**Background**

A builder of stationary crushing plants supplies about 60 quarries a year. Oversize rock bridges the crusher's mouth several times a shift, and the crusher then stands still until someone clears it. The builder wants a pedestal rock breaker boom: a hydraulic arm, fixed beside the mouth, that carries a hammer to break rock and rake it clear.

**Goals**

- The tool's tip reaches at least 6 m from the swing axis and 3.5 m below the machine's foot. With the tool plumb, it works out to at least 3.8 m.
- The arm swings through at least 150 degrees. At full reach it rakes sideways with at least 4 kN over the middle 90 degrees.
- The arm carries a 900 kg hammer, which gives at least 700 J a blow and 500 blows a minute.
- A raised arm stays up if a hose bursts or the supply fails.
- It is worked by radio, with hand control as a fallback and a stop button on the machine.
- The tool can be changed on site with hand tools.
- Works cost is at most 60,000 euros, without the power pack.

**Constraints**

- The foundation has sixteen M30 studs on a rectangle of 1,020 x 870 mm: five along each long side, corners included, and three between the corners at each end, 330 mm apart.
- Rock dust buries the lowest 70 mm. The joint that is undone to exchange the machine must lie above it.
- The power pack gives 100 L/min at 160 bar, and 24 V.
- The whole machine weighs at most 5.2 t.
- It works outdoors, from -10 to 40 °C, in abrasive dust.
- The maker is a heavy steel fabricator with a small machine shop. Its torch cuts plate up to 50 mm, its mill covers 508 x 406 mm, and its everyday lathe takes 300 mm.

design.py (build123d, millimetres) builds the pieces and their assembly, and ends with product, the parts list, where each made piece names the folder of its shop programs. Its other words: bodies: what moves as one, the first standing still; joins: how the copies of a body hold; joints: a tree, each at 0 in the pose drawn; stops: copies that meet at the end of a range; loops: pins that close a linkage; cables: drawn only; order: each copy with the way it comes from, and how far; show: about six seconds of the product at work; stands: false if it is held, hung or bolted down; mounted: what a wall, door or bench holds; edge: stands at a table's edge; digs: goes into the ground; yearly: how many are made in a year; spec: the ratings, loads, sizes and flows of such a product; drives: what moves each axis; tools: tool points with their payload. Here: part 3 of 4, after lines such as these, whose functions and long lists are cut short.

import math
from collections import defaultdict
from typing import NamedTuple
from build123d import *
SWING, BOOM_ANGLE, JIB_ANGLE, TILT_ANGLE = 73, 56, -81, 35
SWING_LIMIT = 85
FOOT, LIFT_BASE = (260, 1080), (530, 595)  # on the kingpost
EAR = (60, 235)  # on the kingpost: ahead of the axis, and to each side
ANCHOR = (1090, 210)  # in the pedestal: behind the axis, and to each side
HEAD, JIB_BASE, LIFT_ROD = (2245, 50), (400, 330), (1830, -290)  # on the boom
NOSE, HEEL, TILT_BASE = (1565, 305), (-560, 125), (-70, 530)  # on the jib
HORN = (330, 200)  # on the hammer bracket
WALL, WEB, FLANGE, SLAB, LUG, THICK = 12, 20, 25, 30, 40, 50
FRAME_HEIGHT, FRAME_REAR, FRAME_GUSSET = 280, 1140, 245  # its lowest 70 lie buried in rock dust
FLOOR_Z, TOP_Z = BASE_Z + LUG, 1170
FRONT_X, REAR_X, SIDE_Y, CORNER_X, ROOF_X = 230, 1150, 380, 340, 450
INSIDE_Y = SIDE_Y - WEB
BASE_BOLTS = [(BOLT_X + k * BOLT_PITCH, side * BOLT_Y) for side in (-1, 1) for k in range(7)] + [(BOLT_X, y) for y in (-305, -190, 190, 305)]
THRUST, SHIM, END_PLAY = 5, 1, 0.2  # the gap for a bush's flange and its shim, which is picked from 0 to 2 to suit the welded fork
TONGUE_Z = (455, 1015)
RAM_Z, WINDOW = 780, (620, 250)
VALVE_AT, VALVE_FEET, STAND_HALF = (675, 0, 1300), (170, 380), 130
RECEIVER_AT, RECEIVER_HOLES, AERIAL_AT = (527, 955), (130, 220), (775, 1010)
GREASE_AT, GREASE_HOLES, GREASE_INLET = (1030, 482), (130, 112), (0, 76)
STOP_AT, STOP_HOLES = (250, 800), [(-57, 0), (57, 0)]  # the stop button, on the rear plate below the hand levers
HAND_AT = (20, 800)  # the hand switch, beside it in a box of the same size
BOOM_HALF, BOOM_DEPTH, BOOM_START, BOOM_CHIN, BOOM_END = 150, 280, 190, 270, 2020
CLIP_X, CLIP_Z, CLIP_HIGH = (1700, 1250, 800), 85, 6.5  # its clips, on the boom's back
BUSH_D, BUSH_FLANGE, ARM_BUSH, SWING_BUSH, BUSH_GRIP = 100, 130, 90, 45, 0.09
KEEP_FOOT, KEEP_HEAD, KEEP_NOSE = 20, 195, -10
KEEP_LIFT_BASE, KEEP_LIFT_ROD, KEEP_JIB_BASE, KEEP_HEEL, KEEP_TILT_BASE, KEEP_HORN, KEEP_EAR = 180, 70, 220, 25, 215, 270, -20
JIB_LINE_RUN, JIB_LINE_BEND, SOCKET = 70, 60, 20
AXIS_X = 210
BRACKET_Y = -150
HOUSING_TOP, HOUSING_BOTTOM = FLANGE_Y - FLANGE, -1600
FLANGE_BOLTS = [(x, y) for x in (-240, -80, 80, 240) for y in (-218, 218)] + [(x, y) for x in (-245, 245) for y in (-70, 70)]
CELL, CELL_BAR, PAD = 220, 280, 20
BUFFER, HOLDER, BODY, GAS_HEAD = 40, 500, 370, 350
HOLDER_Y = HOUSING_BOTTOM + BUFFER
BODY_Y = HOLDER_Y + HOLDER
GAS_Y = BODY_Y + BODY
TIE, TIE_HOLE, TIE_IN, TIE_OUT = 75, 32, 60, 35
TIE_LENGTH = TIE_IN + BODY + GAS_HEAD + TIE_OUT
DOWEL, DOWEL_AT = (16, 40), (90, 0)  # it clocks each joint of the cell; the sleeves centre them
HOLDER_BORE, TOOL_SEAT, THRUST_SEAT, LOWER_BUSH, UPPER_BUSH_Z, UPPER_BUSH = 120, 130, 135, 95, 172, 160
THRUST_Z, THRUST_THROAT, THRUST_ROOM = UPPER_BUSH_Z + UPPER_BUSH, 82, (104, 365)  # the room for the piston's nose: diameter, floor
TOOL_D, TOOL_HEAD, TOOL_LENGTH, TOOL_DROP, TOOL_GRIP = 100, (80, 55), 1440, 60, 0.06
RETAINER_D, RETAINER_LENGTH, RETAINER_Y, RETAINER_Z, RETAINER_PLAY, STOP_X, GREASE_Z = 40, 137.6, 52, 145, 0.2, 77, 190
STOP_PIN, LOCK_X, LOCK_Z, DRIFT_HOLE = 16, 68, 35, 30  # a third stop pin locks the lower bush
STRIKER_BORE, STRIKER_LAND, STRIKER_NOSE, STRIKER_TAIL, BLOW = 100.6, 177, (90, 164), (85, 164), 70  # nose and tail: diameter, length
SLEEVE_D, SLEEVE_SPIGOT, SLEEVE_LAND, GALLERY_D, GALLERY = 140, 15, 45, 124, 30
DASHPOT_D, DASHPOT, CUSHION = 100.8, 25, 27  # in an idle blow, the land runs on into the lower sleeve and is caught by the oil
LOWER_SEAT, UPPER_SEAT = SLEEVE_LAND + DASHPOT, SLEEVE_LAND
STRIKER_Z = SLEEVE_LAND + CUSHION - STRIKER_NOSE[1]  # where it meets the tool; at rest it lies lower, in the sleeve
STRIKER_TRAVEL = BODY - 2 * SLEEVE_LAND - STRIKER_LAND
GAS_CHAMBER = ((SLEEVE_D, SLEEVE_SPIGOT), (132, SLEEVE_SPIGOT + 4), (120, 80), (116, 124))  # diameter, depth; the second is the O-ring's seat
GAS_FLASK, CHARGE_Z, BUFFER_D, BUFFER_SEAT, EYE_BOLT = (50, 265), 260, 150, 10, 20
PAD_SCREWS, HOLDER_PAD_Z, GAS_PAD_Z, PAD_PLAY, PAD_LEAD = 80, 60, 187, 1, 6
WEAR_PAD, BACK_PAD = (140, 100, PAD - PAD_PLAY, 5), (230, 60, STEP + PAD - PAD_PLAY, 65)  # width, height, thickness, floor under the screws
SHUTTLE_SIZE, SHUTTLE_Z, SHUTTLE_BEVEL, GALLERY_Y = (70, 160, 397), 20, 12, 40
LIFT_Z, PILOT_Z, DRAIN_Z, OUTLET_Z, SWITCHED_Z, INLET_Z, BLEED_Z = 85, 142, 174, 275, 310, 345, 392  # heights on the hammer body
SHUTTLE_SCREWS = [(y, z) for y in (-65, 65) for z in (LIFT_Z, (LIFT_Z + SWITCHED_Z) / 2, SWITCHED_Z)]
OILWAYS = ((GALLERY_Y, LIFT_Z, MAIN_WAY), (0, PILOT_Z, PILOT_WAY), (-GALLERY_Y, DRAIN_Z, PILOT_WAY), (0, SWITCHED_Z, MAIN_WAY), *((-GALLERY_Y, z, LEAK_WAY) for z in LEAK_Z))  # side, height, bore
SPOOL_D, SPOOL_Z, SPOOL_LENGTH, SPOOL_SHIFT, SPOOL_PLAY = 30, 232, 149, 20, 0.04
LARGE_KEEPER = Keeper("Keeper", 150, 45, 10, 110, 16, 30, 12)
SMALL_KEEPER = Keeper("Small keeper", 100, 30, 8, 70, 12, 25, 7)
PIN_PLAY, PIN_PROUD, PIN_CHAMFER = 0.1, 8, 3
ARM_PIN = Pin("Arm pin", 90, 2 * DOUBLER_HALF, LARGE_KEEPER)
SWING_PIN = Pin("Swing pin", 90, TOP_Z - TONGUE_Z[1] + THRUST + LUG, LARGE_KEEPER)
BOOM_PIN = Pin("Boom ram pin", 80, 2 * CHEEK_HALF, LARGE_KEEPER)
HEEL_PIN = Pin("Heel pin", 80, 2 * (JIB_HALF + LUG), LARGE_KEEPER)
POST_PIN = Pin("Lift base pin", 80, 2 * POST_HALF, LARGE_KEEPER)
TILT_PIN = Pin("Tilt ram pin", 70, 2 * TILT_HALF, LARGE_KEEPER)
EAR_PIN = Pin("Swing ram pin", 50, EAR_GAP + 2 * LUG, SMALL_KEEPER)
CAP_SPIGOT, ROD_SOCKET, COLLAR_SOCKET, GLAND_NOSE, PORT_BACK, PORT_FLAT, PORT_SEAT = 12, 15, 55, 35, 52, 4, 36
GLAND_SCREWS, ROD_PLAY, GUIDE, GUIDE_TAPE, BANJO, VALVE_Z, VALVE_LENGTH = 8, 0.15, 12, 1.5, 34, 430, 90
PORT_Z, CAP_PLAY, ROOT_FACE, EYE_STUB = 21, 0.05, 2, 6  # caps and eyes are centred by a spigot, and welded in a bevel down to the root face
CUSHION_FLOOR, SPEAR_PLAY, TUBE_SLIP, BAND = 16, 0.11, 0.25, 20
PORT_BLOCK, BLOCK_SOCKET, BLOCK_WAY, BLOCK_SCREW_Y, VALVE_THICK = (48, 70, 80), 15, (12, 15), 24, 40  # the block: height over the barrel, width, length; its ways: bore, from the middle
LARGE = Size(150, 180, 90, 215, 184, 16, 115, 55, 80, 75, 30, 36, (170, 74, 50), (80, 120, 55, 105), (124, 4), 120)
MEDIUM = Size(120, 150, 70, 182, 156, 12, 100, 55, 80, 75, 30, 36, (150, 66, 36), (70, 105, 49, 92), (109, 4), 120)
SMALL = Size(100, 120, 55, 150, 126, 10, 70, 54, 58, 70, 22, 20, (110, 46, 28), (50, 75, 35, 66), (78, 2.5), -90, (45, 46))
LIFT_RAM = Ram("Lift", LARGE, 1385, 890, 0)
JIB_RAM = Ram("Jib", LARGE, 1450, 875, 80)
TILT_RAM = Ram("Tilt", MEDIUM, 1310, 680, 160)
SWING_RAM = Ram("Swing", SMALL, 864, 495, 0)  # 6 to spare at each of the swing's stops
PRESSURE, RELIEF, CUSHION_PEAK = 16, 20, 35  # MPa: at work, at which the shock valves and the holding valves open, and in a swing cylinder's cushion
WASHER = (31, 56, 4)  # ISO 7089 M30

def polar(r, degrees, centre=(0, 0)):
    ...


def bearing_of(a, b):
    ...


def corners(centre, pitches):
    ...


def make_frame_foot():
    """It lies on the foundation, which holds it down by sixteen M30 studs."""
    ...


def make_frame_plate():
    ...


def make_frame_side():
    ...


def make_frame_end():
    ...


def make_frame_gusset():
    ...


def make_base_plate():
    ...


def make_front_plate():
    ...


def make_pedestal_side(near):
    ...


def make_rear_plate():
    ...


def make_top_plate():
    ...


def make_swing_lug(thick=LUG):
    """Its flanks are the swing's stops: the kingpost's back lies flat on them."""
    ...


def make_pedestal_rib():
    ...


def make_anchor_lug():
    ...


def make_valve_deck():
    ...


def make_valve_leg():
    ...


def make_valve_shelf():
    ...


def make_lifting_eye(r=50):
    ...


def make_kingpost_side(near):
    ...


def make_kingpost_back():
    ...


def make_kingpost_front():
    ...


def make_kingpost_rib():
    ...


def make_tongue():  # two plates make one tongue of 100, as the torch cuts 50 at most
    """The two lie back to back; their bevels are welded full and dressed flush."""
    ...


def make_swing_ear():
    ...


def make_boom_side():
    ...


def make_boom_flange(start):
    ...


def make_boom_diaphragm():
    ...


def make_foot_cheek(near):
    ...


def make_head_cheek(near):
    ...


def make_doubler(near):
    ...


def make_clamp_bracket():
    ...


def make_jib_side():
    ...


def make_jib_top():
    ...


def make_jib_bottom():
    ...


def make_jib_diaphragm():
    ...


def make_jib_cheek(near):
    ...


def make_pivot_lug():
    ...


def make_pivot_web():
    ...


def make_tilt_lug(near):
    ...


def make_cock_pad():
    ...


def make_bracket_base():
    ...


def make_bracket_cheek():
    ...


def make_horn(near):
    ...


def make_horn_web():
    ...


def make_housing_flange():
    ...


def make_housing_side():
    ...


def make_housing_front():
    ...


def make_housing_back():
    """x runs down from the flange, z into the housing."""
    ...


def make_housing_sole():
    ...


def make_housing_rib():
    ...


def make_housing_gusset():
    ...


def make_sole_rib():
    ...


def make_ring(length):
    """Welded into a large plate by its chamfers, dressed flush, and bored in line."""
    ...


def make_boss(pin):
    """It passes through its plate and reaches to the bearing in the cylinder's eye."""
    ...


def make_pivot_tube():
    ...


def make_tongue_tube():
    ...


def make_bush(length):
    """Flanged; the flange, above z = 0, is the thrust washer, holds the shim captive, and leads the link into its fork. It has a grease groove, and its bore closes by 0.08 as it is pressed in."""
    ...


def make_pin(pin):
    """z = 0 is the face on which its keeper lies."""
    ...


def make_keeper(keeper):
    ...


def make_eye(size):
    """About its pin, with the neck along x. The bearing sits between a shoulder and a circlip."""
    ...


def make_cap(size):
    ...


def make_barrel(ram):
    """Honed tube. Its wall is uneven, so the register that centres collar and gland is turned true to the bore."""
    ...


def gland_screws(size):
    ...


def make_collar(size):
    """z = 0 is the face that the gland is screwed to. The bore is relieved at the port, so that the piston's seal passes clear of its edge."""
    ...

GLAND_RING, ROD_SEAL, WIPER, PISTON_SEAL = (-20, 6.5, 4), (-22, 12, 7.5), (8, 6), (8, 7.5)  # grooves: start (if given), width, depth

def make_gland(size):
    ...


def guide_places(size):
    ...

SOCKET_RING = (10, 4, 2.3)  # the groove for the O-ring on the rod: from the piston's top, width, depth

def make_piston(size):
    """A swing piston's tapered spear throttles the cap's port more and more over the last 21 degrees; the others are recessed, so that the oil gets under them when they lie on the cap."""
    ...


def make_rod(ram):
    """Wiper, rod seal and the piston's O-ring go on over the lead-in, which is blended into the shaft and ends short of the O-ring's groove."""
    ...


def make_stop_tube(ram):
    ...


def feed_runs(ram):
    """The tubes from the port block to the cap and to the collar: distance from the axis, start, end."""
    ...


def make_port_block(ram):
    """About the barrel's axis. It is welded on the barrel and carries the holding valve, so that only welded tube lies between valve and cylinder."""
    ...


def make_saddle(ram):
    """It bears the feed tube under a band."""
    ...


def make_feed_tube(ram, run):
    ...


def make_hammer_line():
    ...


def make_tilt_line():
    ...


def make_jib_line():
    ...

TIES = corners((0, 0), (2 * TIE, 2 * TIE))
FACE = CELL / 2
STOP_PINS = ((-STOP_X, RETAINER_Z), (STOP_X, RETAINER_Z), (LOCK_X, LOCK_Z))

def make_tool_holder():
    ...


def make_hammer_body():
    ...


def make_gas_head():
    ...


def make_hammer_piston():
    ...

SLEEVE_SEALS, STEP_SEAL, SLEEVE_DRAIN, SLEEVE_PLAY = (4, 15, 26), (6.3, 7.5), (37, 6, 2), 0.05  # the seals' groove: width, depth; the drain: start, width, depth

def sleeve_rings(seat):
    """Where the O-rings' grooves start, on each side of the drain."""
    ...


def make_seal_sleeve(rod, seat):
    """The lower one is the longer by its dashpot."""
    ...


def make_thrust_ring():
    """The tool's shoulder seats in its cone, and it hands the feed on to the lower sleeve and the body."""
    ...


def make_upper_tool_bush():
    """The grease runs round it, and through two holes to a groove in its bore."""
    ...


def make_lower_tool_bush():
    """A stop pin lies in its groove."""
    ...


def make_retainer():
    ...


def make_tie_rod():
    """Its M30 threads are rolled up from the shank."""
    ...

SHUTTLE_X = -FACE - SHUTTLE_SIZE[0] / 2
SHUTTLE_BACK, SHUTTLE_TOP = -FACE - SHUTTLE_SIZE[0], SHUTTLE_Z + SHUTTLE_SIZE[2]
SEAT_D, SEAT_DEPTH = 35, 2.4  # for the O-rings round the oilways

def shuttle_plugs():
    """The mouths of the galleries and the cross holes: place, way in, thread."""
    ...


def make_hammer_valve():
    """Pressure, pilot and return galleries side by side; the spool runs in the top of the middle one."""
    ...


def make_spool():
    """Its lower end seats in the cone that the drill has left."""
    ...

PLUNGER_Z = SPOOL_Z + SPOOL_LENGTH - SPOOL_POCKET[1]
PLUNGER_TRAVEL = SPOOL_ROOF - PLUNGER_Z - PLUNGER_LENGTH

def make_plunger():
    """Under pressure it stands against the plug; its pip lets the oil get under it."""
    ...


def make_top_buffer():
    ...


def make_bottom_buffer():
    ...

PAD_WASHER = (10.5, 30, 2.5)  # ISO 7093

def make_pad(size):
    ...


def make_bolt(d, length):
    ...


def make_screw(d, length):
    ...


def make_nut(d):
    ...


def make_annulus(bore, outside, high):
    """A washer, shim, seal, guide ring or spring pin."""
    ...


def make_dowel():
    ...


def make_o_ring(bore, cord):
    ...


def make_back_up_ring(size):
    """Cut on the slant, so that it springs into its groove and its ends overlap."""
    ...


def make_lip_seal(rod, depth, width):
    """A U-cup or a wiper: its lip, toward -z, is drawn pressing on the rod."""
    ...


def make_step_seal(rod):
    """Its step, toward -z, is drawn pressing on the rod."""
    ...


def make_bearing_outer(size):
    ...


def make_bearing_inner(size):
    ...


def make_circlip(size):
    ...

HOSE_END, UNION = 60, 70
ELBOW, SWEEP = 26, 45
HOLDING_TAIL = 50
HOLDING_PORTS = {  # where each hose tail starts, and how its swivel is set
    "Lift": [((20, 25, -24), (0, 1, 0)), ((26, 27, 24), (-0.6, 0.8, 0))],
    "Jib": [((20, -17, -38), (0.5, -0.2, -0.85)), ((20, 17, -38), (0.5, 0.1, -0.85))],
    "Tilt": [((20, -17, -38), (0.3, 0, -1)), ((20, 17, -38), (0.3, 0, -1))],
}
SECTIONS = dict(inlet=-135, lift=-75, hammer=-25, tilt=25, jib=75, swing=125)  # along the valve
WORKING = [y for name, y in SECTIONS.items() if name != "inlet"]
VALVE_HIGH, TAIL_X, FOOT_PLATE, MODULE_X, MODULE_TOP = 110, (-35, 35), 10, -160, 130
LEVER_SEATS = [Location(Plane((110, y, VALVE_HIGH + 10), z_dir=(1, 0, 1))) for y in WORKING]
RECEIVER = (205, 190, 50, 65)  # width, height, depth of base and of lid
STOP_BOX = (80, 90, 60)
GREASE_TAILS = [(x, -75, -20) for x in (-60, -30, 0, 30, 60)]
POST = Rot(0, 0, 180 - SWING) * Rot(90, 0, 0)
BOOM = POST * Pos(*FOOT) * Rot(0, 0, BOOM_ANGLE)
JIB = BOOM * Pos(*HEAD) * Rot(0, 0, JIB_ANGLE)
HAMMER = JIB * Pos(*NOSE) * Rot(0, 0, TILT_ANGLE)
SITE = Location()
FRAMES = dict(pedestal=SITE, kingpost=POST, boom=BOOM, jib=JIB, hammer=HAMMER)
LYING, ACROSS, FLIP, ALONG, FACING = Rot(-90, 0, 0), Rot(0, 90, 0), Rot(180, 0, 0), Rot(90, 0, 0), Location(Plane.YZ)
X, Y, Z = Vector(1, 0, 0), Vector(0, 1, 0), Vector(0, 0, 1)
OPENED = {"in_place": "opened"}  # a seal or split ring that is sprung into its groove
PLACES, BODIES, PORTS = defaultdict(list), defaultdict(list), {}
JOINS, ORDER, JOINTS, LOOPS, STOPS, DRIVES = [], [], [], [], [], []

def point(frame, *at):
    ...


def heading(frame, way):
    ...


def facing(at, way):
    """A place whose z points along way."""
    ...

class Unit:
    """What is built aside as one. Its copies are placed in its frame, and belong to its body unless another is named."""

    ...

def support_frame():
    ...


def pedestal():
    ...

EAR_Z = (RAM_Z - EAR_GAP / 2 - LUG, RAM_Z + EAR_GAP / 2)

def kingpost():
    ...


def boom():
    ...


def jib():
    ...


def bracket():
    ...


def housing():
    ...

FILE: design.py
CORE = HAMMER * Pos(AXIS_X, 0) * LYING  # the cell's frame: z up the tool's axis, y toward the keepers


def pads(unit, z, back):
    """Four pads guide the cell at this height; behind the gas head, the pad bridges the valve's room."""
    for angle in (0, 90, 180, 270):
        name, size = ("Back pad", BACK_PAD) if back and angle == 180 else ("Wear pad", WEAR_PAD)
        place, floor = Rot(0, 0, angle) * Pos(FACE, 0, z) * FACING, size[3]
        unit.fit(name, place, travel=40)
        for piece, rise in (("Pad washer", 0), (f"Screw M10x{floor + 15}", PAD_WASHER[2])):
            unit.fit_all(piece, [place * Pos(side * PAD_SCREWS / 2, 0, floor + rise) for side in (-1, 1)], floor + 35)


def seal_sleeve(piece, rod, seat, place):
    unit = Unit(piece.lower(), "hammer", CORE * place * Pos(0, 0, -SLEEVE_SPIGOT))
    unit.fit(piece, SITE)
    for k, z in enumerate(SLEEVE_SEALS):
        unit.fit(f"Step seal {rod}", Pos(0, 0, z + STEP_SEAL[0]) * FLIP if k else Pos(0, 0, z), how=OPENED)
    for z in sleeve_rings(seat):
        unit.fit("Sleeve O-ring", Pos(0, 0, z + GLAND_RING[1] / 2), how=OPENED)
    return unit


def hammer_valve():
    unit = Unit("hammer valve", "hammer", CORE * Pos(0, 0, BODY_Y))
    unit.fit("Hammer valve", SITE)
    unit.fit("Spool", Pos(SHUTTLE_X, 0, SPOOL_Z), travel=200, body="spool")
    unit.fit("Plunger", Pos(SHUTTLE_X, 0, PLUNGER_Z), travel=100, body="plunger")
    unit.fit("Plug M33", Pos(SHUTTLE_X, 0, SHUTTLE_TOP), travel=30)
    for at, way, thread in shuttle_plugs():
        unit.fit(f"Plug M{thread[0]}", facing(at, -Vector(way)), travel=30)
    for y, z, _ in OILWAYS:
        unit.fit("Oilway O-ring", facing((-FACE - SEAT_DEPTH / 2, y, z), X), travel=20)
    return unit


def stop_pin(unit, x, z):
    unit.fit("Stop pin", facing((x, -FACE + 10, HOLDER_Y + z), Y), travel=300, press="Tool holder-1")


def cell():
    unit = Unit("cell", "hammer", CORE)
    holder = unit.fit("Tool holder", Pos(0, 0, HOLDER_Y))
    unit.fit("Upper tool bush", Pos(0, 0, HOLDER_Y + UPPER_BUSH_Z), travel=350, press=holder)
    unit.fit("Thrust ring", Pos(0, 0, HOLDER_Y + THRUST_Z), press=holder)
    unit.fit("Lower tool bush", Pos(0, 0, HOLDER_Y), -Z, press=holder)
    stop_pin(unit, *STOP_PINS[-1])
    unit.grease_point(facing((-FACE, 0, HOLDER_Y + GREASE_Z), -X))
    unit.fit("Dowel", Pos(*DOWEL_AT, BODY_Y - DOWEL[1] / 2), travel=40, press=holder)
    unit.fit_all("Tie rod", [Pos(x, y, BODY_Y - TIE_IN) for x, y in TIES], TIE_IN + 10)
    body = Unit("hammer body", "hammer", CORE)
    block = body.fit("Hammer body", Pos(0, 0, BODY_Y))
    body.fit("Dowel", Pos(*DOWEL_AT, GAS_Y - DOWEL[1] / 2), travel=40, press=block)
    body.take(seal_sleeve("Seal sleeve", STRIKER_NOSE[0], LOWER_SEAT, Pos(0, 0, BODY_Y)), -Z, 100)
    body.fit("Hammer piston", Pos(0, 0, BODY_Y + STRIKER_Z - CUSHION), travel=600, body="hammer piston")
    body.take(seal_sleeve("Upper seal sleeve", STRIKER_TAIL[0], UPPER_SEAT, Pos(0, 0, GAS_Y) * FLIP), Z, 100)
    unit.take(body, Z, TIE_LENGTH + 50)
    unit.fit("Gas O-ring", Pos(0, 0, GAS_Y + (SLEEVE_SPIGOT + GAS_CHAMBER[1][1]) / 2), travel=400)
    unit.fit("Gas head", Pos(0, 0, GAS_Y), travel=400)
    unit.fit_all("Nut M30", [Pos(x, y, GAS_Y + GAS_HEAD) for x, y in TIES], 60)
    unit.fit("Charge valve", facing((0, FACE, GAS_Y + CHARGE_Z), Y), travel=30)
    unit.take(hammer_valve(), -X, 100)
    unit.fit_all("Screw M10x80", [facing((SHUTTLE_BACK, y, BODY_Y + z), -X) for y, z in SHUTTLE_SCREWS], 100)
    pads(unit, HOLDER_Y + HOLDER_PAD_Z, back=False)
    pads(unit, GAS_Y + GAS_PAD_Z, back=True)
    return unit


def hammer():
    unit, level = housing(), HOLDER_Y + RETAINER_Z
    unit.frame = CORE
    unit.fit("Bottom buffer", Pos(0, 0, HOUSING_BOTTOM), travel=1500)
    unit.take(cell(), Z, 1500)
    unit.fit("Top buffer", Pos(0, 0, GAS_Y + GAS_HEAD - BUFFER_SEAT))
    unit.take(bracket(), Z, 100)
    unit.fit_all("Bolt M20x75", [Pos(x, y, HOUSING_TOP) * FLIP for x, y in FLANGE_BOLTS], 80)
    unit.fit_all("Nut M20", [Pos(x, y, BRACKET_Y) for x, y in FLANGE_BOLTS], 28)
    unit.fit("Moil", Pos(0, 0, BODY_Y + STRIKER_Z - TOOL_DROP), -Z, 600, "moil")
    unit.fit_all("Retainer", [facing((0, y, level), -X) for y in (-RETAINER_Y, RETAINER_Y)], 300)
    for x, z in STOP_PINS[:2]:
        stop_pin(unit, x, z)
    for side in (-1, 1):
        place = facing((SHUTTLE_BACK, -side * GALLERY_Y, BODY_Y + INLET_Z), -X)
        unit.fit("Hose end", place, travel=60)
        PORTS["hammer", side] = "hammer", CORE * place * Pos(0, 0, HOSE_END)
    axis, at = heading(CORE, Z), point(CORE, 0, 0, BODY_Y)
    JOINTS.append(dict(name="blow", type="slide", on="hammer", moves="hammer piston", at=at, axis=axis, range=[0, STRIKER_TRAVEL], holds_by="load"))
    STOPS.extend(dict(joint="blow", at=at, between=["Hammer piston-1", sleeve]) for at, sleeve in zip(JOINTS[-1]["range"], ("Seal sleeve-1", "Upper seal sleeve-1")))
    JOINTS.append(dict(name="moil", type="slide", on="hammer", moves="moil", at=at, axis=axis, range=[0, TOOL_DROP], after={"blow": CUSHION}, holds_by="load"))  # it hangs on its retainers until it is pressed on the rock
    STOPS.extend(dict(joint="moil", at=at, between=["Moil-1", seat]) for at, seat in zip(JOINTS[-1]["range"], ("Retainer-1", "Thrust ring-1")))
    JOINTS.append(dict(name="spool", type="slide", on="hammer", moves="spool", at=point(CORE, SHUTTLE_X, 0, BODY_Y + SPOOL_Z), axis=axis, range=[0, SPOOL_SHIFT], holds_by="load"))
    STOPS.extend(dict(joint="spool", at=at, between=["Spool-1", seat]) for at, seat in zip(JOINTS[-1]["range"], ("Hammer valve-1", "Plug M33-1")))
    JOINTS.append(dict(name="plunger", type="slide", on="spool", moves="plunger", at=point(CORE, SHUTTLE_X, 0, BODY_Y + PLUNGER_Z), axis=axis, range=[0, PLUNGER_TRAVEL], holds_by="load"))
    STOPS.extend(dict(joint="plunger", at=at, between=["Plunger-1", seat]) for at, seat in zip(JOINTS[-1]["range"], ("Spool-1", "Plug M33-1")))
    return unit


FED_EYES = ("near swing rod", "jib barrel", "jib rod")  # by grease lines


def eye(unit, size, place, welded_to, pinned_to):
    """Welds an eye on; later() fits its bearing, whose inner ring goes with the pin."""
    bore, _, width, _ = size.bearing
    copy = unit.fit(f"Eye {bore}", place, Vector(heading(place, -X)), 100, weld=welded_to)

    def later():
        outer = unit.place(f"Bearing {bore} outer", place)
        unit.step([outer, unit.place(f"Bearing {bore} inner", place, pinned_to)], Vector(heading(place, Z)), bore + 20)
        JOINS.append([outer, copy, "press"])
        unit.fit(f"Circlip {bore}", place * Pos(0, 0, width / 2), travel=40, snap=copy)
        unit.grease_point(place * Rot(0, 0, size.nipple) * facing((size.eye[0] / 2, 0, 0), X), unit.body if unit.body in FED_EYES else None)

    return later


def cylinder(name, ram, plane, base, tip, on, moves, ports, flow):
    """One cylinder from base to tip in a plane square to its pins; ports is how far its ports are turned about its axis, flow its share of oil in L/min."""
    size, length, bore = ram.size, math.dist(base, tip), ram.size.bore
    out, pins = length - ram.closed, plane * Pos(*base) * Rot(0, 0, bearing_of(base, tip))
    frame = pins * ACROSS * Rot(0, 0, ports)
    at_base = frame.inverse() * pins
    unit, rod = Unit(f"{name} cylinder", f"{name} barrel", frame), Unit(f"{name} rod", f"{name} rod", frame)
    barrel = unit.fit(f"{ram.name} barrel", Pos(0, 0, ram.barrel_z))
    cap = unit.fit(f"Cap {bore}", Pos(0, 0, size.neck), -Z, 100, weld=barrel)
    unit.fit(f"Collar {bore}", Pos(0, 0, ram.face_z), travel=100, weld=barrel)
    finish_eye = eye(unit, size, at_base, cap, on)
    flats = Pos(size.tube / 2 - PORT_FLAT, 0, size.neck + PORT_Z) * ACROSS * Rot(0, 0, 180), Pos(size.head / 2 - PORT_FLAT, 0, ram.face_z - PORT_BACK) * ACROSS
    if ram is not SWING_RAM:
        pipework(unit, name, ram, barrel, flats)
    finish_eye()

    bar = rod.fit(f"{ram.name} rod", Pos(0, 0, ram.rod_z + out))
    eye(rod, size, at_base * Pos(length, 0) * Rot(0, 0, 180), bar, moves)()
    gland = Unit(f"{name} gland", unit.body, frame * Pos(0, 0, ram.face_z))
    head = gland.fit(f"Gland {bore}", SITE)
    gland.fit(f"Rod seal {size.rod}", Pos(0, 0, ROD_SEAL[0]), how=OPENED)
    gland.fit(f"Wiper {size.rod}", Pos(0, 0, size.flange) * FLIP, Z, 20, press=head)
    gland.fit(f"Back-up ring {bore}", Pos(0, 0, GLAND_RING[0] + GLAND_RING[1]), how=OPENED)
    gland.fit(f"Gland O-ring {bore}", Pos(0, 0, GLAND_RING[0] + GLAND_RING[1] / 2), how=OPENED)
    rod.take(gland, -Z, ram.face_z - ram.rod_z - out + 100)
    stop = ram.stop and rod.fit(f"{ram.name} stop tube", Pos(0, 0, ram.piston_z + size.piston + out), -Z, ram.stop + 50, press=bar)
    piston = Unit(f"{name} piston", rod.body, frame * Pos(0, 0, ram.piston_z + out))
    plunger = piston.fit(f"Piston {bore}", SITE)
    unit.holds = [piston.fit(f"Piston seal {bore}", Pos(0, 0, (size.piston - PISTON_SEAL[0]) / 2), how=OPENED), barrel]  # what holds is the oil that this seal and the holding valve shut in, not friction
    piston.fit(f"Rod O-ring {size.rod}", Pos(0, 0, size.piston - SOCKET_RING[0] + SOCKET_RING[1] / 2), how=OPENED)
    for z in guide_places(size):
        piston.fit(f"Guide ring {bore}", Pos(0, 0, z), how=OPENED)
    rod.take(piston, -Z, 50)
    rod.fit(f"Piston bolt M{size.bolt}", Pos(0, 0, ram.piston_z + out + size.bolt + 1) * FLIP, travel=150)

    unit.take(rod, Z, ram.face_z - ram.piston_z - out + 50)
    unit.fit_all(f"Gland screw M{size.screw}", [Pos(x, y, ram.face_z + size.flange) for x, y in gland_screws(size)], size.flange + 2 * size.screw)
    if ram is SWING_RAM:
        unit.fit("Hose elbow", flats[1], travel=30)
        unit.tee = frame * flats[0]
        for piece, place in zip(("Hose tee", "Hose elbow"), flats):
            PORTS[name, piece] = unit.body, frame * place * facing((HOSE_END, 0, ELBOW), X)
        PORTS[name, "feed"] = unit.body, frame * flats[0] * Pos(0, 0, ELBOW + HOSE_END)

    JOINTS.append(dict(name=f"{name} base", type="hinge", on=on, moves=unit.body, at=point(pins, 0, 0, 0), axis=heading(pins, Z)))
    JOINTS.append(dict(name=f"{name} stroke", type="slide", on=unit.body, moves=rod.body, at=point(frame, 0, 0, ram.face_z), axis=heading(frame, Z), range=[round(-out, 2), round(ram.stroke - out, 2)]))
    unit.ends = [plunger, cap], [stop or plunger, head]
    STOPS.extend(dict(joint=f"{name} stroke", at=at, between=pair) for at, pair in zip(JOINTS[-1]["range"], unit.ends))
    LOOPS.append(dict(between=[rod.body, moves], at=point(pins, length, 0, 0), axis=heading(pins, Z)))
    push, pull = math.pi / 4 * bore**2, math.pi / 4 * (bore**2 - size.rod**2)
    rated = PRESSURE * (push if ram is LIFT_RAM else pull)  # the way in which it lifts
    # The brake is the holding valve; the swing has none, and is held by the closed centre of its section, up to the 200 bar of its shock valves.
    DRIVES.append(dict(joint=f"{name} stroke", by=[barrel, plunger], rated=round(rated, -3), peak=round(PRESSURE * push, -3), speed=round(flow * 1e6 / 60 / push), brake=ram is not SWING_RAM))
    return unit

def pipework(unit, name, ram, barrel, flats):
    """The port block with a tube and a banjo to each end is welded up aside, then on the barrel; the holding valve is screwed to it."""
    bore, lines, bands = ram.size.bore, Unit(f"{name} pipework", unit.body, unit.frame), (VALVE_Z + 110, ram.face_z - 190)
    block = lines.fit(f"Port block {bore}", Pos(0, 0, VALVE_Z))
    for (offset, start, _), piece, way, flat in zip(feed_runs(ram), (f"Cap tube {bore}", f"{ram.name} feed tube"), (-Z, Z), flats):
        tube = lines.fit(piece, Pos(offset, 0, start), way, BLOCK_SOCKET + 5, weld=block)
        lines.fit("Banjo", flat, way, SOCKET + 5, weld=tube)
    for z in bands:
        unit.fit(f"Saddle {bore}", Pos(0, 0, z + (BAND - WALL) / 2), X, 50, weld=barrel)
    unit.take(lines, X, 100)
    JOINS.append([block, barrel, "weld"])
    unit.fit_all("Banjo bolt", [flat * Pos(0, 0, BANJO) for flat in flats], 60)
    for z in bands:
        unit.fit(f"Band {bore}", Pos(0, 0, z), how={"in_place": "wound"}, clamp=[barrel, tube])
    seat = Pos(ram.size.tube / 2 + PORT_BLOCK[0], 0, VALVE_Z)
    unit.fit(f"{ram.name} holding valve", seat, X, 50)
    unit.fit_all("Screw M10x45", [seat * facing((VALVE_THICK - 10, side * BLOCK_SCREW_Y, 0), X) for side in (-1, 1)], 60)
    for k, (start, way) in enumerate(HOLDING_PORTS[ram.name]):
        PORTS[name, k] = unit.body, unit.frame * seat * facing(start, way) * Pos(0, 0, HOLDING_TAIL)


def in_post(body, at):
    """A link's point, in the kingpost's plane."""
    return tuple((POST.inverse() * FRAMES[body] * Pos(*at)).position)[:2]


def arm_axis(name, ram, on, moves, pivot, base, tip, flow, ports):
    """A hinge of the arm and its cylinder, whose stroke gives the range."""
    pivot, base, tip = in_post(on, pivot), in_post(on, base), in_post(moves, tip)
    unit = cylinder(name, ram, POST, base, tip, on, moves, ports, flow)
    a, b = math.dist(pivot, base), math.dist(pivot, tip)
    now = (bearing_of(pivot, tip) - bearing_of(pivot, base) + 180) % 360 - 180
    ends = [round(math.copysign(math.degrees(math.acos((a * a + b * b - c * c) / (2 * a * b))), now) - now, 3) for c in (ram.closed, ram.closed + ram.stroke)]
    axis = "boom" if name == "lift" else name
    JOINTS.insert(-2, dict(name=axis, type="hinge", on=on, moves=moves, at=point(POST, *pivot, 0), axis=heading(POST, Z), range=sorted(ends), holds_by=unit.holds))
    STOPS.extend(dict(joint=axis, at=at, between=pair) for at, pair in zip(ends, unit.ends))
    return unit


def swing_gear():
    """Kingpost and swing cylinders, pinned together and slid into the pedestal."""
    unit, post = pedestal(), kingpost()
    post.frame = SITE
    JOINTS.append(dict(name="swing", type="hinge", on="pedestal", moves="kingpost", at=[0, 0, RAM_Z], axis=[0, 0, 1], range=[SWING - SWING_LIMIT, SWING + SWING_LIMIT]))
    STOPS.extend(dict(joint="swing", at=at, between=["Kingpost back-1", "Swing lug-2"]) for at in JOINTS[-1]["range"])
    top, rams = EAR_Z[1] + LUG, []
    for name, side in (("near swing", -1), ("far swing", 1)):
        ear = POST * Pos(EAR[0], top, side * EAR[1]) * LYING
        ram = cylinder(name, SWING_RAM, Pos(0, 0, RAM_Z), (ANCHOR[0], side * ANCHOR[1]), tuple(ear.position)[:2], "pedestal", "kingpost", 180, 12)
        post.take(ram, Vector(heading(ram.frame, -Z)), 150)
        rams.append(ram)
        post.pin(EAR_PIN, ear * Rot(0, 0, -side * KEEP_EAR), "kingpost")
    unit.take(post, -X, 1400)
    unit.pin(SWING_PIN, Pos(0, 0, TOP_Z), "pedestal")
    lower = Pos(0, 0, TONGUE_Z[0] + 2 * THICK + THRUST + LUG)
    unit.pin(SWING_PIN, lower, "pedestal")
    unit.steps[-4].update({"from": [0, 0, -1], "travel": 320})  # the near rod lies over this pin, so it comes from below
    for name, face in (("upper", Pos(0, 0, TOP_Z)), ("lower", lower)):
        unit.grease_point(face * Pos(0, 0, LARGE_KEEPER.thick + PIN_PROUD), name)
    for z in TONGUE_Z:
        unit.dust_rings(Pos(0, 0, z + THICK), 2 * THICK, "pedestal")
    for side in (-1, 1):
        unit.pin(EAR_PIN, Pos(ANCHOR[0], side * ANCHOR[1], top), "pedestal")
    for ram in rams:
        unit.fit("Hose tee", ram.tee, travel=30, body=ram.body)
    return unit


SIDE_FACE, INNER_FACE = Pos(0, -SIDE_Y, 0) * ALONG, Pos(0, -INSIDE_Y, 0) * ALONG
STOP_SEAT = Pos(REAR_X + SLAB, *STOP_AT) * FACING
HAND_SEAT = Pos(REAR_X + SLAB, *HAND_AT) * FACING
PLUG_AT = SIDE_FACE * Pos(RECEIVER_AT[0] - 30, RECEIVER_AT[1] - RECEIVER[1] / 2, RECEIVER[2] + 28)
INLET_TURN = (-40, -15)  # how the elbows of the pressure and the return hose are set


def controls(unit):
    valve = Pos(VALVE_AT)
    unit.fit("Control valve", valve, travel=100)
    unit.fit_all("Bolt M12x25", [valve * Pos(x, y, FOOT_PLATE) for x, y in corners((0, 0), VALVE_FEET)], 40)
    for name, y in SECTIONS.items():
        for k, x in enumerate(TAIL_X):
            port = valve * Pos(x, y, VALVE_HIGH) * Rot(0, 0, INLET_TURN[k])
            unit.fit({"inlet": "Swept elbow", "hammer": "Hose end"}.get(name, "Small hose end"), port, travel=80)
            PORTS["valve", name, k] = "pedestal", port * (facing((SWEEP + HOSE_END, 0, 25 + SWEEP), X) if name == "inlet" else Pos(0, 0, HOSE_END))
    unit.fit_all("Valve lever", [valve * seat for seat in LEVER_SEATS], 20)
    receiver = SIDE_FACE * Pos(*RECEIVER_AT)
    unit.step([unit.place("Receiver base", receiver), unit.place("Receiver lid", receiver * Pos(0, 0, RECEIVER[2])), unit.place("Receiver plug", PLUG_AT)], -Y, 100)
    unit.fit_all("Bolt M8x20", [receiver * Pos(x, y, 6) for x, y in corners((0, 0), RECEIVER_HOLES)], 30)
    unit.fit("Aerial", SIDE_FACE * Pos(*AERIAL_AT), travel=100, magnet="Pedestal side near-1")
    unit.step([unit.place("Stop box", STOP_SEAT), unit.place("Stop button", STOP_SEAT * Pos(0, 0, STOP_BOX[2]))], X, 100)
    unit.fit_all("Bolt M8x20", [STOP_SEAT * Pos(x, y, 6) for x, y in STOP_HOLES], 30)
    unit.fit("Hand switch", HAND_SEAT, travel=100)
    unit.fit_all("Bolt M8x20", [HAND_SEAT * Pos(x, y, 6) for x, y in STOP_HOLES], 30)
    unit.thread_in("Grease block", INNER_FACE * Pos(*GREASE_AT), [(-200, INSIDE_Y, 0), (0, 0, -500)])  # from below
    unit.fit_all("Bolt M8x35", [SIDE_FACE * Pos(*GREASE_AT) * Pos(side * GREASE_HOLES[0] / 2, GREASE_HOLES[1]) for side in (-1, 1)], 50)
    unit.grease_point(INNER_FACE * Pos(*GREASE_AT) * Pos(*GREASE_INLET))
    for k, tail in enumerate(GREASE_TAILS):
        PORTS["grease", k] = "pedestal", INNER_FACE * Pos(*GREASE_AT) * facing(tail, -Y)


def machine():
    unit = support_frame()
    base = swing_gear()
    controls(base)
    unit.take(base, Z, 300)
    unit.fit_all("Washer M30", [Pos(x, y, FLOOR_Z) for x, y in BASE_BOLTS], 20)
    for x, y in sorted(BASE_BOLTS, key=lambda at: abs(at[1])):
        unit.thread_in("Bolt M30x120", Pos(x, y, FLOOR_Z + WASHER[2]), [(0, 0, 130), (0, math.copysign(500, y), 0)])
    unit.fit_all("Nut M30", [Pos(x, y, FRAME_HEIGHT) * FLIP for x, y in BASE_BOLTS], 50)

    def hang(other, frame, way):
        unit.take(other, Vector(heading(frame, way)), 500)

    ram = arm_axis("lift", LIFT_RAM, "kingpost", "boom", FOOT, LIFT_BASE, LIFT_ROD, 60, 0)
    hang(ram, ram.frame, Z)
    unit.link_pin(POST_PIN, "kingpost", LIFT_BASE, KEEP_LIFT_BASE)
    hang(boom(), BOOM, X)
    unit.link_pin(ARM_PIN, "boom", (0, 0), KEEP_FOOT)
    unit.link_pin(BOOM_PIN, "boom", LIFT_ROD, KEEP_LIFT_ROD)
    ram = arm_axis("jib", JIB_RAM, "boom", "jib", HEAD, JIB_BASE, HEEL, 60, 180)
    hang(ram, BOOM, Y)
    unit.link_pin(BOOM_PIN, "boom", JIB_BASE, KEEP_JIB_BASE)
    hang(jib(), BOOM, X)
    unit.link_pin(ARM_PIN, "boom", HEAD, KEEP_HEAD)
    unit.link_pin(HEEL_PIN, "jib", HEEL, KEEP_HEEL)
    ram = arm_axis("tilt", TILT_RAM, "jib", "hammer", NOSE, TILT_BASE, HORN, 38, 90)
    hang(ram, JIB, Y)
    unit.link_pin(TILT_PIN, "jib", TILT_BASE, KEEP_TILT_BASE)
    hang(hammer(), JIB, X)
    unit.link_pin(ARM_PIN, "hammer", (0, 0), KEEP_NOSE)
    unit.link_pin(TILT_PIN, "hammer", HORN, KEEP_HORN)
    ORDER.extend(unit.steps)


machine()


# ================================================================ hoses and cables
MAIN_HOSE, RAM_HOSE, GREASE_HOSE, MULTICORE, POWER_LEAD, MODULE_LEAD, AERIAL_LEAD = 30, 22, 8, 12, 9, 6, 5  # outsides: DN19, DN12, DN4 and four cables
HOSE_GREY, LEAD_GREY = "#3a3e45 rubber", "#8a8c90 rubber"


def on(body, *points):
    """Places on the site that a line passes, and that go with this body."""
    return [(body, Vector(at)) for at in points]


def line(d, start, way, end, finish=HOSE_GREY):
    """From one port along a way to another. A port is a key of PORTS; between them the line bends evenly."""
    (first, mouth), (last, inlet) = PORTS[start], PORTS[end]
    stations = [(first, mouth.position), *way, (last, inlet.position)]
    spots = [at for _, at in stations]
    between = [((b - a) / (b - a).length ** 2 + (c - b) / (c - b).length ** 2).normalized() for a, b, c in zip(spots, spots[1:], spots[2:])]
    headings = [heading(mouth, Z), *between, heading(inlet, -Z)]
    return {"d": d, "finish": finish, "through": [[body, [round(v, 1) for v in at], [round(v, 3) for v in toward]] for (body, at), toward in zip(stations, headings)]}


def in_link(body, side, *points):
    """Points (x, y, distance from the middle) in a link's frame, on its near (-1) or far (1) side."""
    return on(body, *((FRAMES[body] * Pos(x, y, side * z)).position for x, y, z in points))


def arm_hoses():
    """Each is at least 80 longer than its way round the links, with its bends, at the worst end of the axes' ranges."""
    arches = [
        line(MAIN_HOSE, ("Hammer line", "foot", -1), on("kingpost", (-215, -30, 1900), (0, -120, 2150)) + on("pedestal", (280, -130, 2300), (560, -110, 2310), (760, -70, 2110), (765, -40, 1820)), ("valve", "hammer", 1)),
        line(RAM_HOSE, ("Tilt line", "foot", -1), on("kingpost", (-160, 70, 1990), (110, 0, 2260)) + on("pedestal", (420, 0, 2400), (650, 10, 2340), (690, 20, 2120), (650, 25, 1800)), ("valve", "tilt", 0)),
        line(MAIN_HOSE, ("Hammer line", "foot", 1), on("kingpost", (215, 130, 1880), (210, -10, 2170)) + on("pedestal", (370, -30, 2390), (650, 10, 2420), (850, 10, 2180), (740, -20, 1830)), ("valve", "hammer", 0)),
        line(RAM_HOSE, ("Tilt line", "foot", 1), on("kingpost", (150, 240, 1940), (205, 150, 2255)) + on("pedestal", (365, 120, 2455), (620, 110, 2498), (865, 90, 2350), (900, 60, 2040), (770, 35, 1740)), ("valve", "tilt", 1)),
        line(RAM_HOSE, ("jib", 0), on("kingpost", (260, 370, 1725), (435, 425, 1635), (605, 460, 1745)) + on("pedestal", (595, 415, 1940), (520, 335, 2165), (585, 230, 2350), (725, 140, 2290), (700, 90, 1900)), ("valve", "jib", 0)),
        line(RAM_HOSE, ("jib", 1), on("jib barrel", (215, 460, 1740), (345, 570, 1720)) + on("kingpost", (420, 590, 1910)) + on("pedestal", (390, 410, 2240), (540, 280, 2460), (780, 200, 2420), (870, 140, 2170), (770, 90, 1810)), ("valve", "jib", 1)),
        line(RAM_HOSE, ("valve", "lift", 0), on("pedestal", (610, -110, 1620), (480, -220, 1640), (370, -330, 1520), (330, -490, 1250), (180, -570, 1030), (-170, -400, 960)) + on("kingpost", (-350, 270, 1085)), ("lift", 0)),
        line(RAM_HOSE, ("valve", "lift", 1), on("pedestal", (700, -62, 1590), (690, 50, 1700), (675, 220, 1720), (630, 320, 1570), (600, 390, 1360), (480, 470, 1280), (340, 590, 1170)) + on("kingpost", (300, 700, 920), (190, 740, 690), (30, 660, 720), (-30, 550, 950), (-170, 540, 1080)), ("lift", 1)),
    ]
    for side in (-1, 1):
        pivot_loop = in_link("boom", side, (2290, 105, 285), (2360, -50, 290)) + in_link("jib", side, (335, -88, 275), (525, -105, 235), (660, 20, 195))
        over_the_heel = in_link("boom", side, (2260, 170, 222)) + in_link("jib", side, (-380, 330, 225), (-335, 570 + 30 * side, 190), (-112, 720 + 40 * side, 110), (140, 720 + 15 * side, 40))
        arches.append(line(MAIN_HOSE, ("Hammer line", "head", side), pivot_loop, ("Jib line", "rear", side)))
        arches.append(line(RAM_HOSE, ("Tilt line", "head", side), over_the_heel, ("tilt", (side + 1) // 2)))
    arches.append(line(MAIN_HOSE, ("Jib line", "front", -1), in_link("jib", -1, (1230, -40, 225)) + in_link("hammer", -1, (-770, -268, 292), (-848, -492, 295), (-605, -635, 178), (-250, -690, 50)), ("hammer", -1)))
    arches.append(line(MAIN_HOSE, ("Jib line", "front", 1), in_link("jib", 1, (1230, -40, 165)) + in_link("hammer", 1, (-780, -260, 70), (-880, -480, 20), (-640, -630, 10), (-250, -690, 40)), ("hammer", 1)))
    return arches


def pedestal_hoses():
    PORTS["power pack", 0], PORTS["power pack", 1] = (("pedestal", facing((1950, y, MAIN_HOSE / 2 + 1), -X)) for y in (-150, -380))
    return [
        line(MAIN_HOSE, ("valve", "inlet", 0), on("pedestal", (880, -350, 1390), (1010, -460, 1080), (1150, -450, 700), (1330, -330, 330), (1600, -190, 50)), ("power pack", 0)),
        line(MAIN_HOSE, ("valve", "inlet", 1), on("pedestal", (990, -210, 1440), (1180, -300, 1280), (1310, -350, 830), (1440, -370, 350), (1650, -380, 60)), ("power pack", 1)),
        line(RAM_HOSE, ("valve", "swing", 1), on("pedestal", (760, 130, 1640), (920, 140, 1700), (1070, 160, 1550), (1040, 190, 1200)), ("far swing", "feed")),
        line(RAM_HOSE, ("valve", "swing", 0), on("pedestal", (655, 150, 1590), (780, 200, 1660), (900, 200, 1520), (940, 130, 1280), (975, -50, 1160), (995, -175, 1060)), ("near swing", "feed")),
        line(RAM_HOSE, ("near swing", "Hose tee"), on("pedestal", (800, -170, 905), (715, -70, 1020), (640, 90, 975)), ("far swing", "Hose elbow")),
        line(RAM_HOSE, ("far swing", "Hose tee"), on("pedestal", (810, 175, 930), (720, 60, 1070), (610, -80, 1000)), ("near swing", "Hose elbow")),
    ]


def grease_lines():
    """From the distributor along the floor, and out through the window or up past the deck; the heel's line comes down the boom's back."""
    def across(k):
        x = GREASE_AT[0] + GREASE_TAILS[k][0]
        return on("pedestal", (x - 2, -302, 366), (x - 12, -240, 376), (x - 30, -170 + 15 * k, 420))

    slack = [(*polar(70, -90 - 90 * k, (1900, 235)), 50 + 10 * k) for k in range(5)]
    heel_run = (2080, 225, 55), *slack, *((x, BOOM_DEPTH / 2 + CLIP_HIGH, CLIP_Z) for x in (1780, *CLIP_X, 720)), (460, 165, -20), (350, 190, -80)
    return [
        line(GREASE_HOSE, ("grease", 0), across(0) + on("pedestal", (700, -110, 520), (430, -80, 660), (240, -60, 685), (70, -20, 690)), ("lower", "grease")),
        line(GREASE_HOSE, ("grease", 1), across(1) + on("pedestal", (720, -60, 520), (430, -30, 670), (230, -20, 720), (60, -30, 850), (-30, -90, 900)) + on("kingpost", (-120, -130, 850), (-215, -140, 795)), ("near swing rod", "grease")),
        line(GREASE_HOSE, ("grease", 2), across(2) + on("pedestal", (880, -20, 560), (870, 0, 950), (850, -10, 1170), (720, -20, 1215), (450, -30, 1230), (170, -30, 1260), (40, -10, 1265)), ("upper", "grease")),
        line(GREASE_HOSE, ("grease", 3), across(3) + on("pedestal", (900, 10, 560), (890, 30, 950), (865, 20, 1180), (720, 10, 1225), (450, 0, 1200), (230, -100, 1260), (30, -190, 1250)) + on("kingpost", (-130, -150, 1220), (-150, -20, 1270)) + on("boom", (-70, 0, 1400), (-10, 20, 1530)), ("jib barrel", "grease")),
        line(GREASE_HOSE, ("grease", 4), across(4) + on("pedestal", (920, 40, 560), (910, 60, 950), (880, 50, 1190), (720, 40, 1235), (450, 50, 1260), (190, 60, 1265)) + on("kingpost", (10, 60, 1270), (-50, 160, 1250)), ("foot", "grease")),
        line(GREASE_HOSE, ("jib rod", "grease"), in_link("jib", -1, (-450, 187, 16), (-443, 182, 52), (-452, 145, 80), (-430, 100, 85), (-340, 90, 80), (-240, 60, 70)) + in_link("boom", -1, *heel_run), ("cheek", "grease")),
    ]


def leads():
    lid = SIDE_FACE * Pos(*RECEIVER_AT, RECEIVER[2] + 20)
    PORTS["plug"] = "pedestal", PLUG_AT * facing((0, -98, 0), -Y)
    PORTS["aerial socket"], PORTS["aerial"] = ("pedestal", lid * facing((30, RECEIVER[1] / 2, 0), Y)), ("pedestal", SIDE_FACE * Pos(*AERIAL_AT) * facing((0, -52.5, 6), -Y))
    PORTS["cabinet"], PORTS["stop loop"], PORTS["hand loop"] = (("pedestal", facing((1950, y, POWER_LEAD / 2 + 1), -X)) for y in (60, 90, 30))
    PORTS["stop"], PORTS["hand"] = (("pedestal", seat * facing((0, -STOP_BOX[1] / 2 - 20, STOP_BOX[2] - 18), -Y)) for seat in (STOP_SEAT, HAND_SEAT))
    for k, y in enumerate(WORKING):
        PORTS["module", k] = "pedestal", Pos(VALVE_AT) * Pos(MODULE_X, y, MODULE_TOP)
        PORTS["module out", k] = "pedestal", Pos(VALVE_AT) * facing((MODULE_X + 15, y, MODULE_TOP - 15), X)
    coil = [(x, -SIDE_Y - 14 - 0.9 * k, z) for k in range(18) for x, z in [polar(68 + k % 5, -60 * k, (690, 720))]]  # three turns of spare lead
    return [
        line(MULTICORE, "plug", on("pedestal", (460, -465, 665), (370, -480, 660), (330, -490, 790), (375, -480, 1010), (410, -450, 1190), (440, -290, 1400), (490, -140, 1500)), ("module", 0), LEAD_GREY),
        *(line(MODULE_LEAD, ("module out", k), on("pedestal", (575, y + 10, 1450), (550, y + 35, 1500)), ("module", k + 1), LEAD_GREY) for k, y in enumerate(WORKING[:-1])),
        line(AERIAL_LEAD, "aerial", on("pedestal", (760, -390, 850), *coil, (700, -440, 900), (650, -440, 1080), (585, -450, 1110)), "aerial socket"),
        line(POWER_LEAD, ("module out", len(WORKING) - 1), on("pedestal", (590, 165, 1420), (720, 240, 1380), (940, 270, 1210), (1165, 170, 1020), (1290, 130, 700), (1350, 100, 260), (1560, 70, 30)), "cabinet"),
        line(POWER_LEAD, "stop", on("pedestal", (1250, 250, 560), (1300, 230, 300), (1420, 170, 80), (1640, 110, 12)), "stop loop"),
        line(POWER_LEAD, "hand", on("pedestal", (1250, 20, 560), (1300, 20, 300), (1420, 22, 80), (1590, 27, 15), (1770, 30, 7)), "hand loop"),
    ]


def lines():
    return arm_hoses() + pedestal_hoses() + grease_lines() + leads()


def copies(name, piece):
    return [place * piece for place in PLACES[name]]


if __name__ == "__main__":
    assembly = Compound(children=[
        *copies("Frame plate", make_frame_plate()),  # Frame plate
        *copies("Frame side", make_frame_side()),  # Frame side
        *copies("Frame end", make_frame_end()),  # Frame end
        *copies("Frame gusset", make_frame_gusset()),  # Frame gusset
        *copies("Frame foot", make_frame_foot()),  # Frame foot
        *copies("Base plate", make_base_plate()),  # Base plate
        *copies("Front plate", make_front_plate()),  # Front plate
        *copies("Pedestal side near", make_pedestal_side(near=True)),  # Pedestal side near
        *copies("Pedestal side far", make_pedestal_side(near=False)),  # Pedestal side far
        *copies("Rear plate", make_rear_plate()),  # Rear plate
        *copies("Top plate", make_top_plate()),  # Top plate
        *copies("Swing lug", make_swing_lug()),  # Swing lug
        *copies("Thick swing lug", make_swing_lug(THICK)),  # Thick swing lug
        *copies("Pedestal rib", make_pedestal_rib()),  # Pedestal rib
        *copies("Anchor lug", make_anchor_lug()),  # Anchor lug
        *copies("Valve deck", make_valve_deck()),  # Valve deck
        *copies("Valve leg", make_valve_leg()),  # Valve leg
        *copies("Valve shelf", make_valve_shelf()),  # Valve shelf
        *copies("Lifting eye", make_lifting_eye()),  # Lifting eye
        *copies("Kingpost side near", make_kingpost_side(near=True)),  # Kingpost side near
        *copies("Kingpost side far", make_kingpost_side(near=False)),  # Kingpost side far
        *copies("Kingpost back", make_kingpost_back()),  # Kingpost back
        *copies("Kingpost front", make_kingpost_front()),  # Kingpost front
        *copies("Kingpost rib", make_kingpost_rib()),  # Kingpost rib
        *copies("Tongue", make_tongue()),  # Tongue
        *copies("Swing ear", make_swing_ear()),  # Swing ear
        *copies("Boom side", make_boom_side()),  # Boom side
        *copies("Boom top", make_boom_flange(BOOM_START)),  # Boom top
        *copies("Boom bottom", make_boom_flange(BOOM_CHIN)),  # Boom bottom
        *copies("Boom diaphragm", make_boom_diaphragm()),  # Boom diaphragm
        *copies("Foot cheek near", make_foot_cheek(near=True)),  # Foot cheek near
        *copies("Foot cheek far", make_foot_cheek(near=False)),  # Foot cheek far
        *copies("Head cheek near", make_head_cheek(near=True)),  # Head cheek near
        *copies("Head cheek far", make_head_cheek(near=False)),  # Head cheek far
        *copies("Doubler near", make_doubler(near=True)),  # Doubler near
        *copies("Doubler far", make_doubler(near=False)),  # Doubler far
        *copies("Clamp bracket", make_clamp_bracket()),  # Clamp bracket
        *copies("Jib side", make_jib_side()),  # Jib side
        *copies("Jib top", make_jib_top()),  # Jib top
        *copies("Jib bottom", make_jib_bottom()),  # Jib bottom
        *copies("Jib diaphragm", make_jib_diaphragm()),  # Jib diaphragm
        *copies("Jib cheek near", make_jib_cheek(near=True)),  # Jib cheek near
        *copies("Jib cheek far", make_jib_cheek(near=False)),  # Jib cheek far
        *copies("Pivot lug", make_pivot_lug()),  # Pivot lug
        *copies("Pivot web", make_pivot_web()),  # Pivot web
        *copies("Tilt lug near", make_tilt_lug(near=True)),  # Tilt lug near
        *copies("Tilt lug far", make_tilt_lug(near=False)),  # Tilt lug far
        *copies("Cock pad", make_cock_pad()),  # Cock pad
        *copies("Bracket base", make_bracket_base()),  # Bracket base
        *copies("Bracket cheek", make_bracket_cheek()),  # Bracket cheek
        *copies("Horn near", make_horn(near=True)),  # Horn near
        *copies("Horn far", make_horn(near=False)),  # Horn far
        *copies("Horn web", make_horn_web()),  # Horn web
        *copies("Housing flange", make_housing_flange()),  # Housing flange
        *copies("Housing side", make_housing_side()),  # Housing side
        *copies("Housing front", make_housing_front()),  # Housing front
        *copies("Housing back", make_housing_back()),  # Housing back
        *copies("Housing sole", make_housing_sole()),  # Housing sole
        *copies("Housing rib", make_housing_rib()),  # Housing rib
        *copies("Housing gusset", make_housing_gusset()),  # Housing gusset
        *copies("Sole rib", make_sole_rib()),  # Sole rib
        *copies("Small lifting eye", make_lifting_eye(32)),  # Small lifting eye
        *copies("Pivot ring", make_ring(LUG)),  # Pivot ring
        *copies("Swing ring", make_ring(THICK)),  # Swing ring
        *copies("Boom boss", make_boss(BOOM_PIN)),  # Boom boss
        *copies("Heel boss", make_boss(HEEL_PIN)),  # Heel boss
        *copies("Lift base boss", make_boss(POST_PIN)),  # Lift base boss
        *copies("Tilt boss", make_boss(TILT_PIN)),  # Tilt boss
        *copies("Tongue tube", make_tongue_tube()),  # Tongue tube
        *copies("Pivot tube", make_pivot_tube()),  # Pivot tube
        *copies("Arm bush", make_bush(ARM_BUSH)),  # Arm bush
        *copies("Swing bush", make_bush(SWING_BUSH)),  # Swing bush
        *copies("Arm pin", make_pin(ARM_PIN)),  # Arm pin
        *copies("Swing pin", make_pin(SWING_PIN)),  # Swing pin
        *copies("Boom ram pin", make_pin(BOOM_PIN)),  # Boom ram pin
        *copies("Heel pin", make_pin(HEEL_PIN)),  # Heel pin
        *copies("Lift base pin", make_pin(POST_PIN)),  # Lift base pin
        *copies("Tilt ram pin", make_pin(TILT_PIN)),  # Tilt ram pin
        *copies("Swing ram pin", make_pin(EAR_PIN)),  # Swing ram pin
        *copies("Keeper", make_keeper(LARGE_KEEPER)),  # Keeper
        *copies("Small keeper", make_keeper(SMALL_KEEPER)),  # Small keeper
        *copies("Eye 80", make_eye(LARGE)),  # Eye 80
        *copies("Cap 150", make_cap(LARGE)),  # Cap 150
        *copies("Collar 150", make_collar(LARGE)),  # Collar 150
        *copies("Gland 150", make_gland(LARGE)),  # Gland 150
        *copies("Piston 150", make_piston(LARGE)),  # Piston 150
        *copies("Eye 70", make_eye(MEDIUM)),  # Eye 70
        *copies("Cap 120", make_cap(MEDIUM)),  # Cap 120
        *copies("Collar 120", make_collar(MEDIUM)),  # Collar 120
        *copies("Gland 120", make_gland(MEDIUM)),  # Gland 120
        *copies("Piston 120", make_piston(MEDIUM)),  # Piston 120
        *copies("Eye 50", make_eye(SMALL)),  # Eye 50
        *copies("Cap 100", make_cap(SMALL)),  # Cap 100
        *copies("Collar 100", make_collar(SMALL)),  # Collar 100
        *copies("Gland 100", make_gland(SMALL)),  # Gland 100
        *copies("Piston 100", make_piston(SMALL)),  # Piston 100
        *copies("Lift barrel", make_barrel(LIFT_RAM)),  # Lift barrel
        *copies("Lift rod", make_rod(LIFT_RAM)),  # Lift rod
        *copies("Lift feed tube", make_feed_tube(LIFT_RAM, 1)),  # Lift feed tube
        *copies("Jib barrel", make_barrel(JIB_RAM)),  # Jib barrel
        *copies("Jib rod", make_rod(JIB_RAM)),  # Jib rod
        *copies("Jib stop tube", make_stop_tube(JIB_RAM)),  # Jib stop tube
        *copies("Jib feed tube", make_feed_tube(JIB_RAM, 1)),  # Jib feed tube
        *copies("Tilt barrel", make_barrel(TILT_RAM)),  # Tilt barrel
        *copies("Tilt rod", make_rod(TILT_RAM)),  # Tilt rod
        *copies("Tilt stop tube", make_stop_tube(TILT_RAM)),  # Tilt stop tube
        *copies("Tilt feed tube", make_feed_tube(TILT_RAM, 1)),  # Tilt feed tube
        *copies("Swing barrel", make_barrel(SWING_RAM)),  # Swing barrel
        *copies("Swing rod", make_rod(SWING_RAM)),  # Swing rod
        *copies("Cap tube 150", make_feed_tube(LIFT_RAM, 0)),  # Cap tube 150
        *copies("Cap tube 120", make_feed_tube(TILT_RAM, 0)),  # Cap tube 120
        *copies("Port block 150", make_port_block(LIFT_RAM)),  # Port block 150
        *copies("Port block 120", make_port_block(TILT_RAM)),  # Port block 120
        *copies("Saddle 150", make_saddle(LIFT_RAM)),  # Saddle 150
        *copies("Saddle 120", make_saddle(TILT_RAM)),  # Saddle 120
        *copies("Hammer line", make_hammer_line()),  # Hammer line
        *copies("Tilt line", make_tilt_line()),  # Tilt line
        *copies("Jib line", make_jib_line()),  # Jib line
        *copies("Tool holder", make_tool_holder()),  # Tool holder
        *copies("Hammer body", make_hammer_body()),  # Hammer body
        *copies("Gas head", make_gas_head()),  # Gas head
        *copies("Hammer valve", make_hammer_valve()),  # Hammer valve
        *copies("Hammer piston", make_hammer_piston()),  # Hammer piston
        *copies("Thrust ring", make_thrust_ring()),  # Thrust ring
        *copies("Upper tool bush", make_upper_tool_bush()),  # Upper tool bush
        *copies("Lower tool bush", make_lower_tool_bush()),  # Lower tool bush
        *copies("Retainer", make_retainer()),  # Retainer
        *copies("Tie rod", make_tie_rod()),  # Tie rod
        *copies("Spool", make_spool()),  # Spool
        *copies("Plunger", make_plunger()),  # Plunger
        *copies("Wear pad", make_pad(WEAR_PAD)),  # Wear pad
        *copies("Back pad", make_pad(BACK_PAD)),  # Back pad
        *copies("Top buffer", make_top_buffer()),  # Top buffer
        *copies("Bottom buffer", make_bottom_buffer()),  # Bottom buffer
        *copies("Seal sleeve", make_seal_sleeve(STRIKER_NOSE[0], LOWER_SEAT)),  # Seal sleeve
        *copies("Upper seal sleeve", make_seal_sleeve(STRIKER_TAIL[0], UPPER_SEAT)),  # Upper seal sleeve
        *copies("Bolt M8x20", make_bolt(8, 20)),  # Bolt M8x20
        *copies("Bolt M8x35", make_bolt(8, 35)),  # Bolt M8x35
        *copies("Bolt M8x55", make_bolt(8, 55)),  # Bolt M8x55
        *copies("Bolt M8x60", make_bolt(8, 60)),  # Bolt M8x60
        *copies("Bolt M12x25", make_bolt(12, 25)),  # Bolt M12x25
        *copies("Bolt M16x30", make_bolt(16, 30)),  # Bolt M16x30
        *copies("Bolt M20x75", make_bolt(20, 75)),  # Bolt M20x75
        *copies("Bolt M30x120", make_bolt(30, 120)),  # Bolt M30x120
        *copies("Nut M30", make_nut(30)),  # Nut M30
        *copies("Washer M30", make_annulus(*WASHER)),  # Washer M30
        *copies("Nut M20", make_nut(20)),  # Nut M20
        *copies("Screw M10x20", make_screw(10, 20)),  # Screw M10x20
        *copies("Screw M10x45", make_screw(10, 45)),  # Screw M10x45
        *copies("Screw M10x80", make_screw(10, 80)),  # Screw M10x80
        *copies("Gland screw M16", make_screw(16, 55)),  # Gland screw M16
        *copies("Gland screw M12", make_screw(12, 50)),  # Gland screw M12
        *copies("Gland screw M10", make_screw(10, 40)),  # Gland screw M10
        *copies("Piston bolt M36", make_screw(36, 80)),  # Piston bolt M36
        *copies("Piston bolt M20", make_screw(20, 50)),  # Piston bolt M20
        *copies("Pad washer", make_annulus(*PAD_WASHER)),  # Pad washer
        *copies("Shim", make_annulus(BUSH_D + 0.5, BUSH_FLANGE, SHIM)),  # Shim
        *copies("Gas O-ring", make_o_ring(GAS_CHAMBER[1][0] - 10, 5)),  # Gas O-ring
        *copies("Stop pin", make_annulus(10, STOP_PIN, CELL - 20)),  # Stop pin
        *copies("Dowel", make_dowel()),  # Dowel
        *copies("Dust ring", make_o_ring(BUSH_FLANGE, 6)),  # Dust ring
        *copies("Sleeve O-ring", make_o_ring(SLEEVE_D - 2 * GLAND_RING[2], 5)),  # Sleeve O-ring
        *copies("Oilway O-ring", make_o_ring(SEAT_D - 6, 3)),  # Oilway O-ring
        *copies("Step seal 90", make_step_seal(STRIKER_NOSE[0])),  # Step seal 90
        *copies("Step seal 85", make_step_seal(STRIKER_TAIL[0])),  # Step seal 85
        *copies("Rod seal 90", make_lip_seal(90, ROD_SEAL[2], ROD_SEAL[1])),  # Rod seal 90
        *copies("Rod seal 70", make_lip_seal(70, ROD_SEAL[2], ROD_SEAL[1])),  # Rod seal 70
        *copies("Rod seal 55", make_lip_seal(55, ROD_SEAL[2], ROD_SEAL[1])),  # Rod seal 55
        *copies("Wiper 90", make_lip_seal(LARGE.rod, WIPER[1], WIPER[0])),  # Wiper 90
        *copies("Gland O-ring 150", make_o_ring(LARGE.bore - 2 * GLAND_RING[2], 5)),  # Gland O-ring 150
        *copies("Back-up ring 150", make_back_up_ring(LARGE)),  # Back-up ring 150
        *copies("Rod O-ring 90", make_o_ring(LARGE.rod - 1, 3)),  # Rod O-ring 90
        *copies("Piston seal 150", make_annulus(LARGE.bore - 2 * PISTON_SEAL[1], LARGE.bore + 2, PISTON_SEAL[0])),  # Piston seal 150
        *copies("Guide ring 150", make_annulus(LARGE.bore - 2 * GUIDE_TAPE, LARGE.bore - 0.1, GUIDE)),  # Guide ring 150
        *copies("Bearing 80 outer", make_bearing_outer(LARGE)),  # Bearing 80 outer
        *copies("Bearing 80 inner", make_bearing_inner(LARGE)),  # Bearing 80 inner
        *copies("Circlip 80", make_circlip(LARGE)),  # Circlip 80
        *copies("Wiper 70", make_lip_seal(MEDIUM.rod, WIPER[1], WIPER[0])),  # Wiper 70
        *copies("Gland O-ring 120", make_o_ring(MEDIUM.bore - 2 * GLAND_RING[2], 5)),  # Gland O-ring 120
        *copies("Back-up ring 120", make_back_up_ring(MEDIUM)),  # Back-up ring 120
        *copies("Rod O-ring 70", make_o_ring(MEDIUM.rod - 1, 3)),  # Rod O-ring 70
        *copies("Piston seal 120", make_annulus(MEDIUM.bore - 2 * PISTON_SEAL[1], MEDIUM.bore + 2, PISTON_SEAL[0])),  # Piston seal 120
        *copies("Guide ring 120", make_annulus(MEDIUM.bore - 2 * GUIDE_TAPE, MEDIUM.bore - 0.1, GUIDE)),  # Guide ring 120
        *copies("Bearing 70 outer", make_bearing_outer(MEDIUM)),  # Bearing 70 outer
        *copies("Bearing 70 inner", make_bearing_inner(MEDIUM)),  # Bearing 70 inner
        *copies("Circlip 70", make_circlip(MEDIUM)),  # Circlip 70
        *copies("Wiper 55", make_lip_seal(SMALL.rod, WIPER[1], WIPER[0])),  # Wiper 55
        *copies("Gland O-ring 100", make_o_ring(SMALL.bore - 2 * GLAND_RING[2], 5)),  # Gland O-ring 100
        *copies("Back-up ring 100", make_back_up_ring(SMALL)),  # Back-up ring 100
        *copies("Rod O-ring 55", make_o_ring(SMALL.rod - 1, 3)),  # Rod O-ring 55
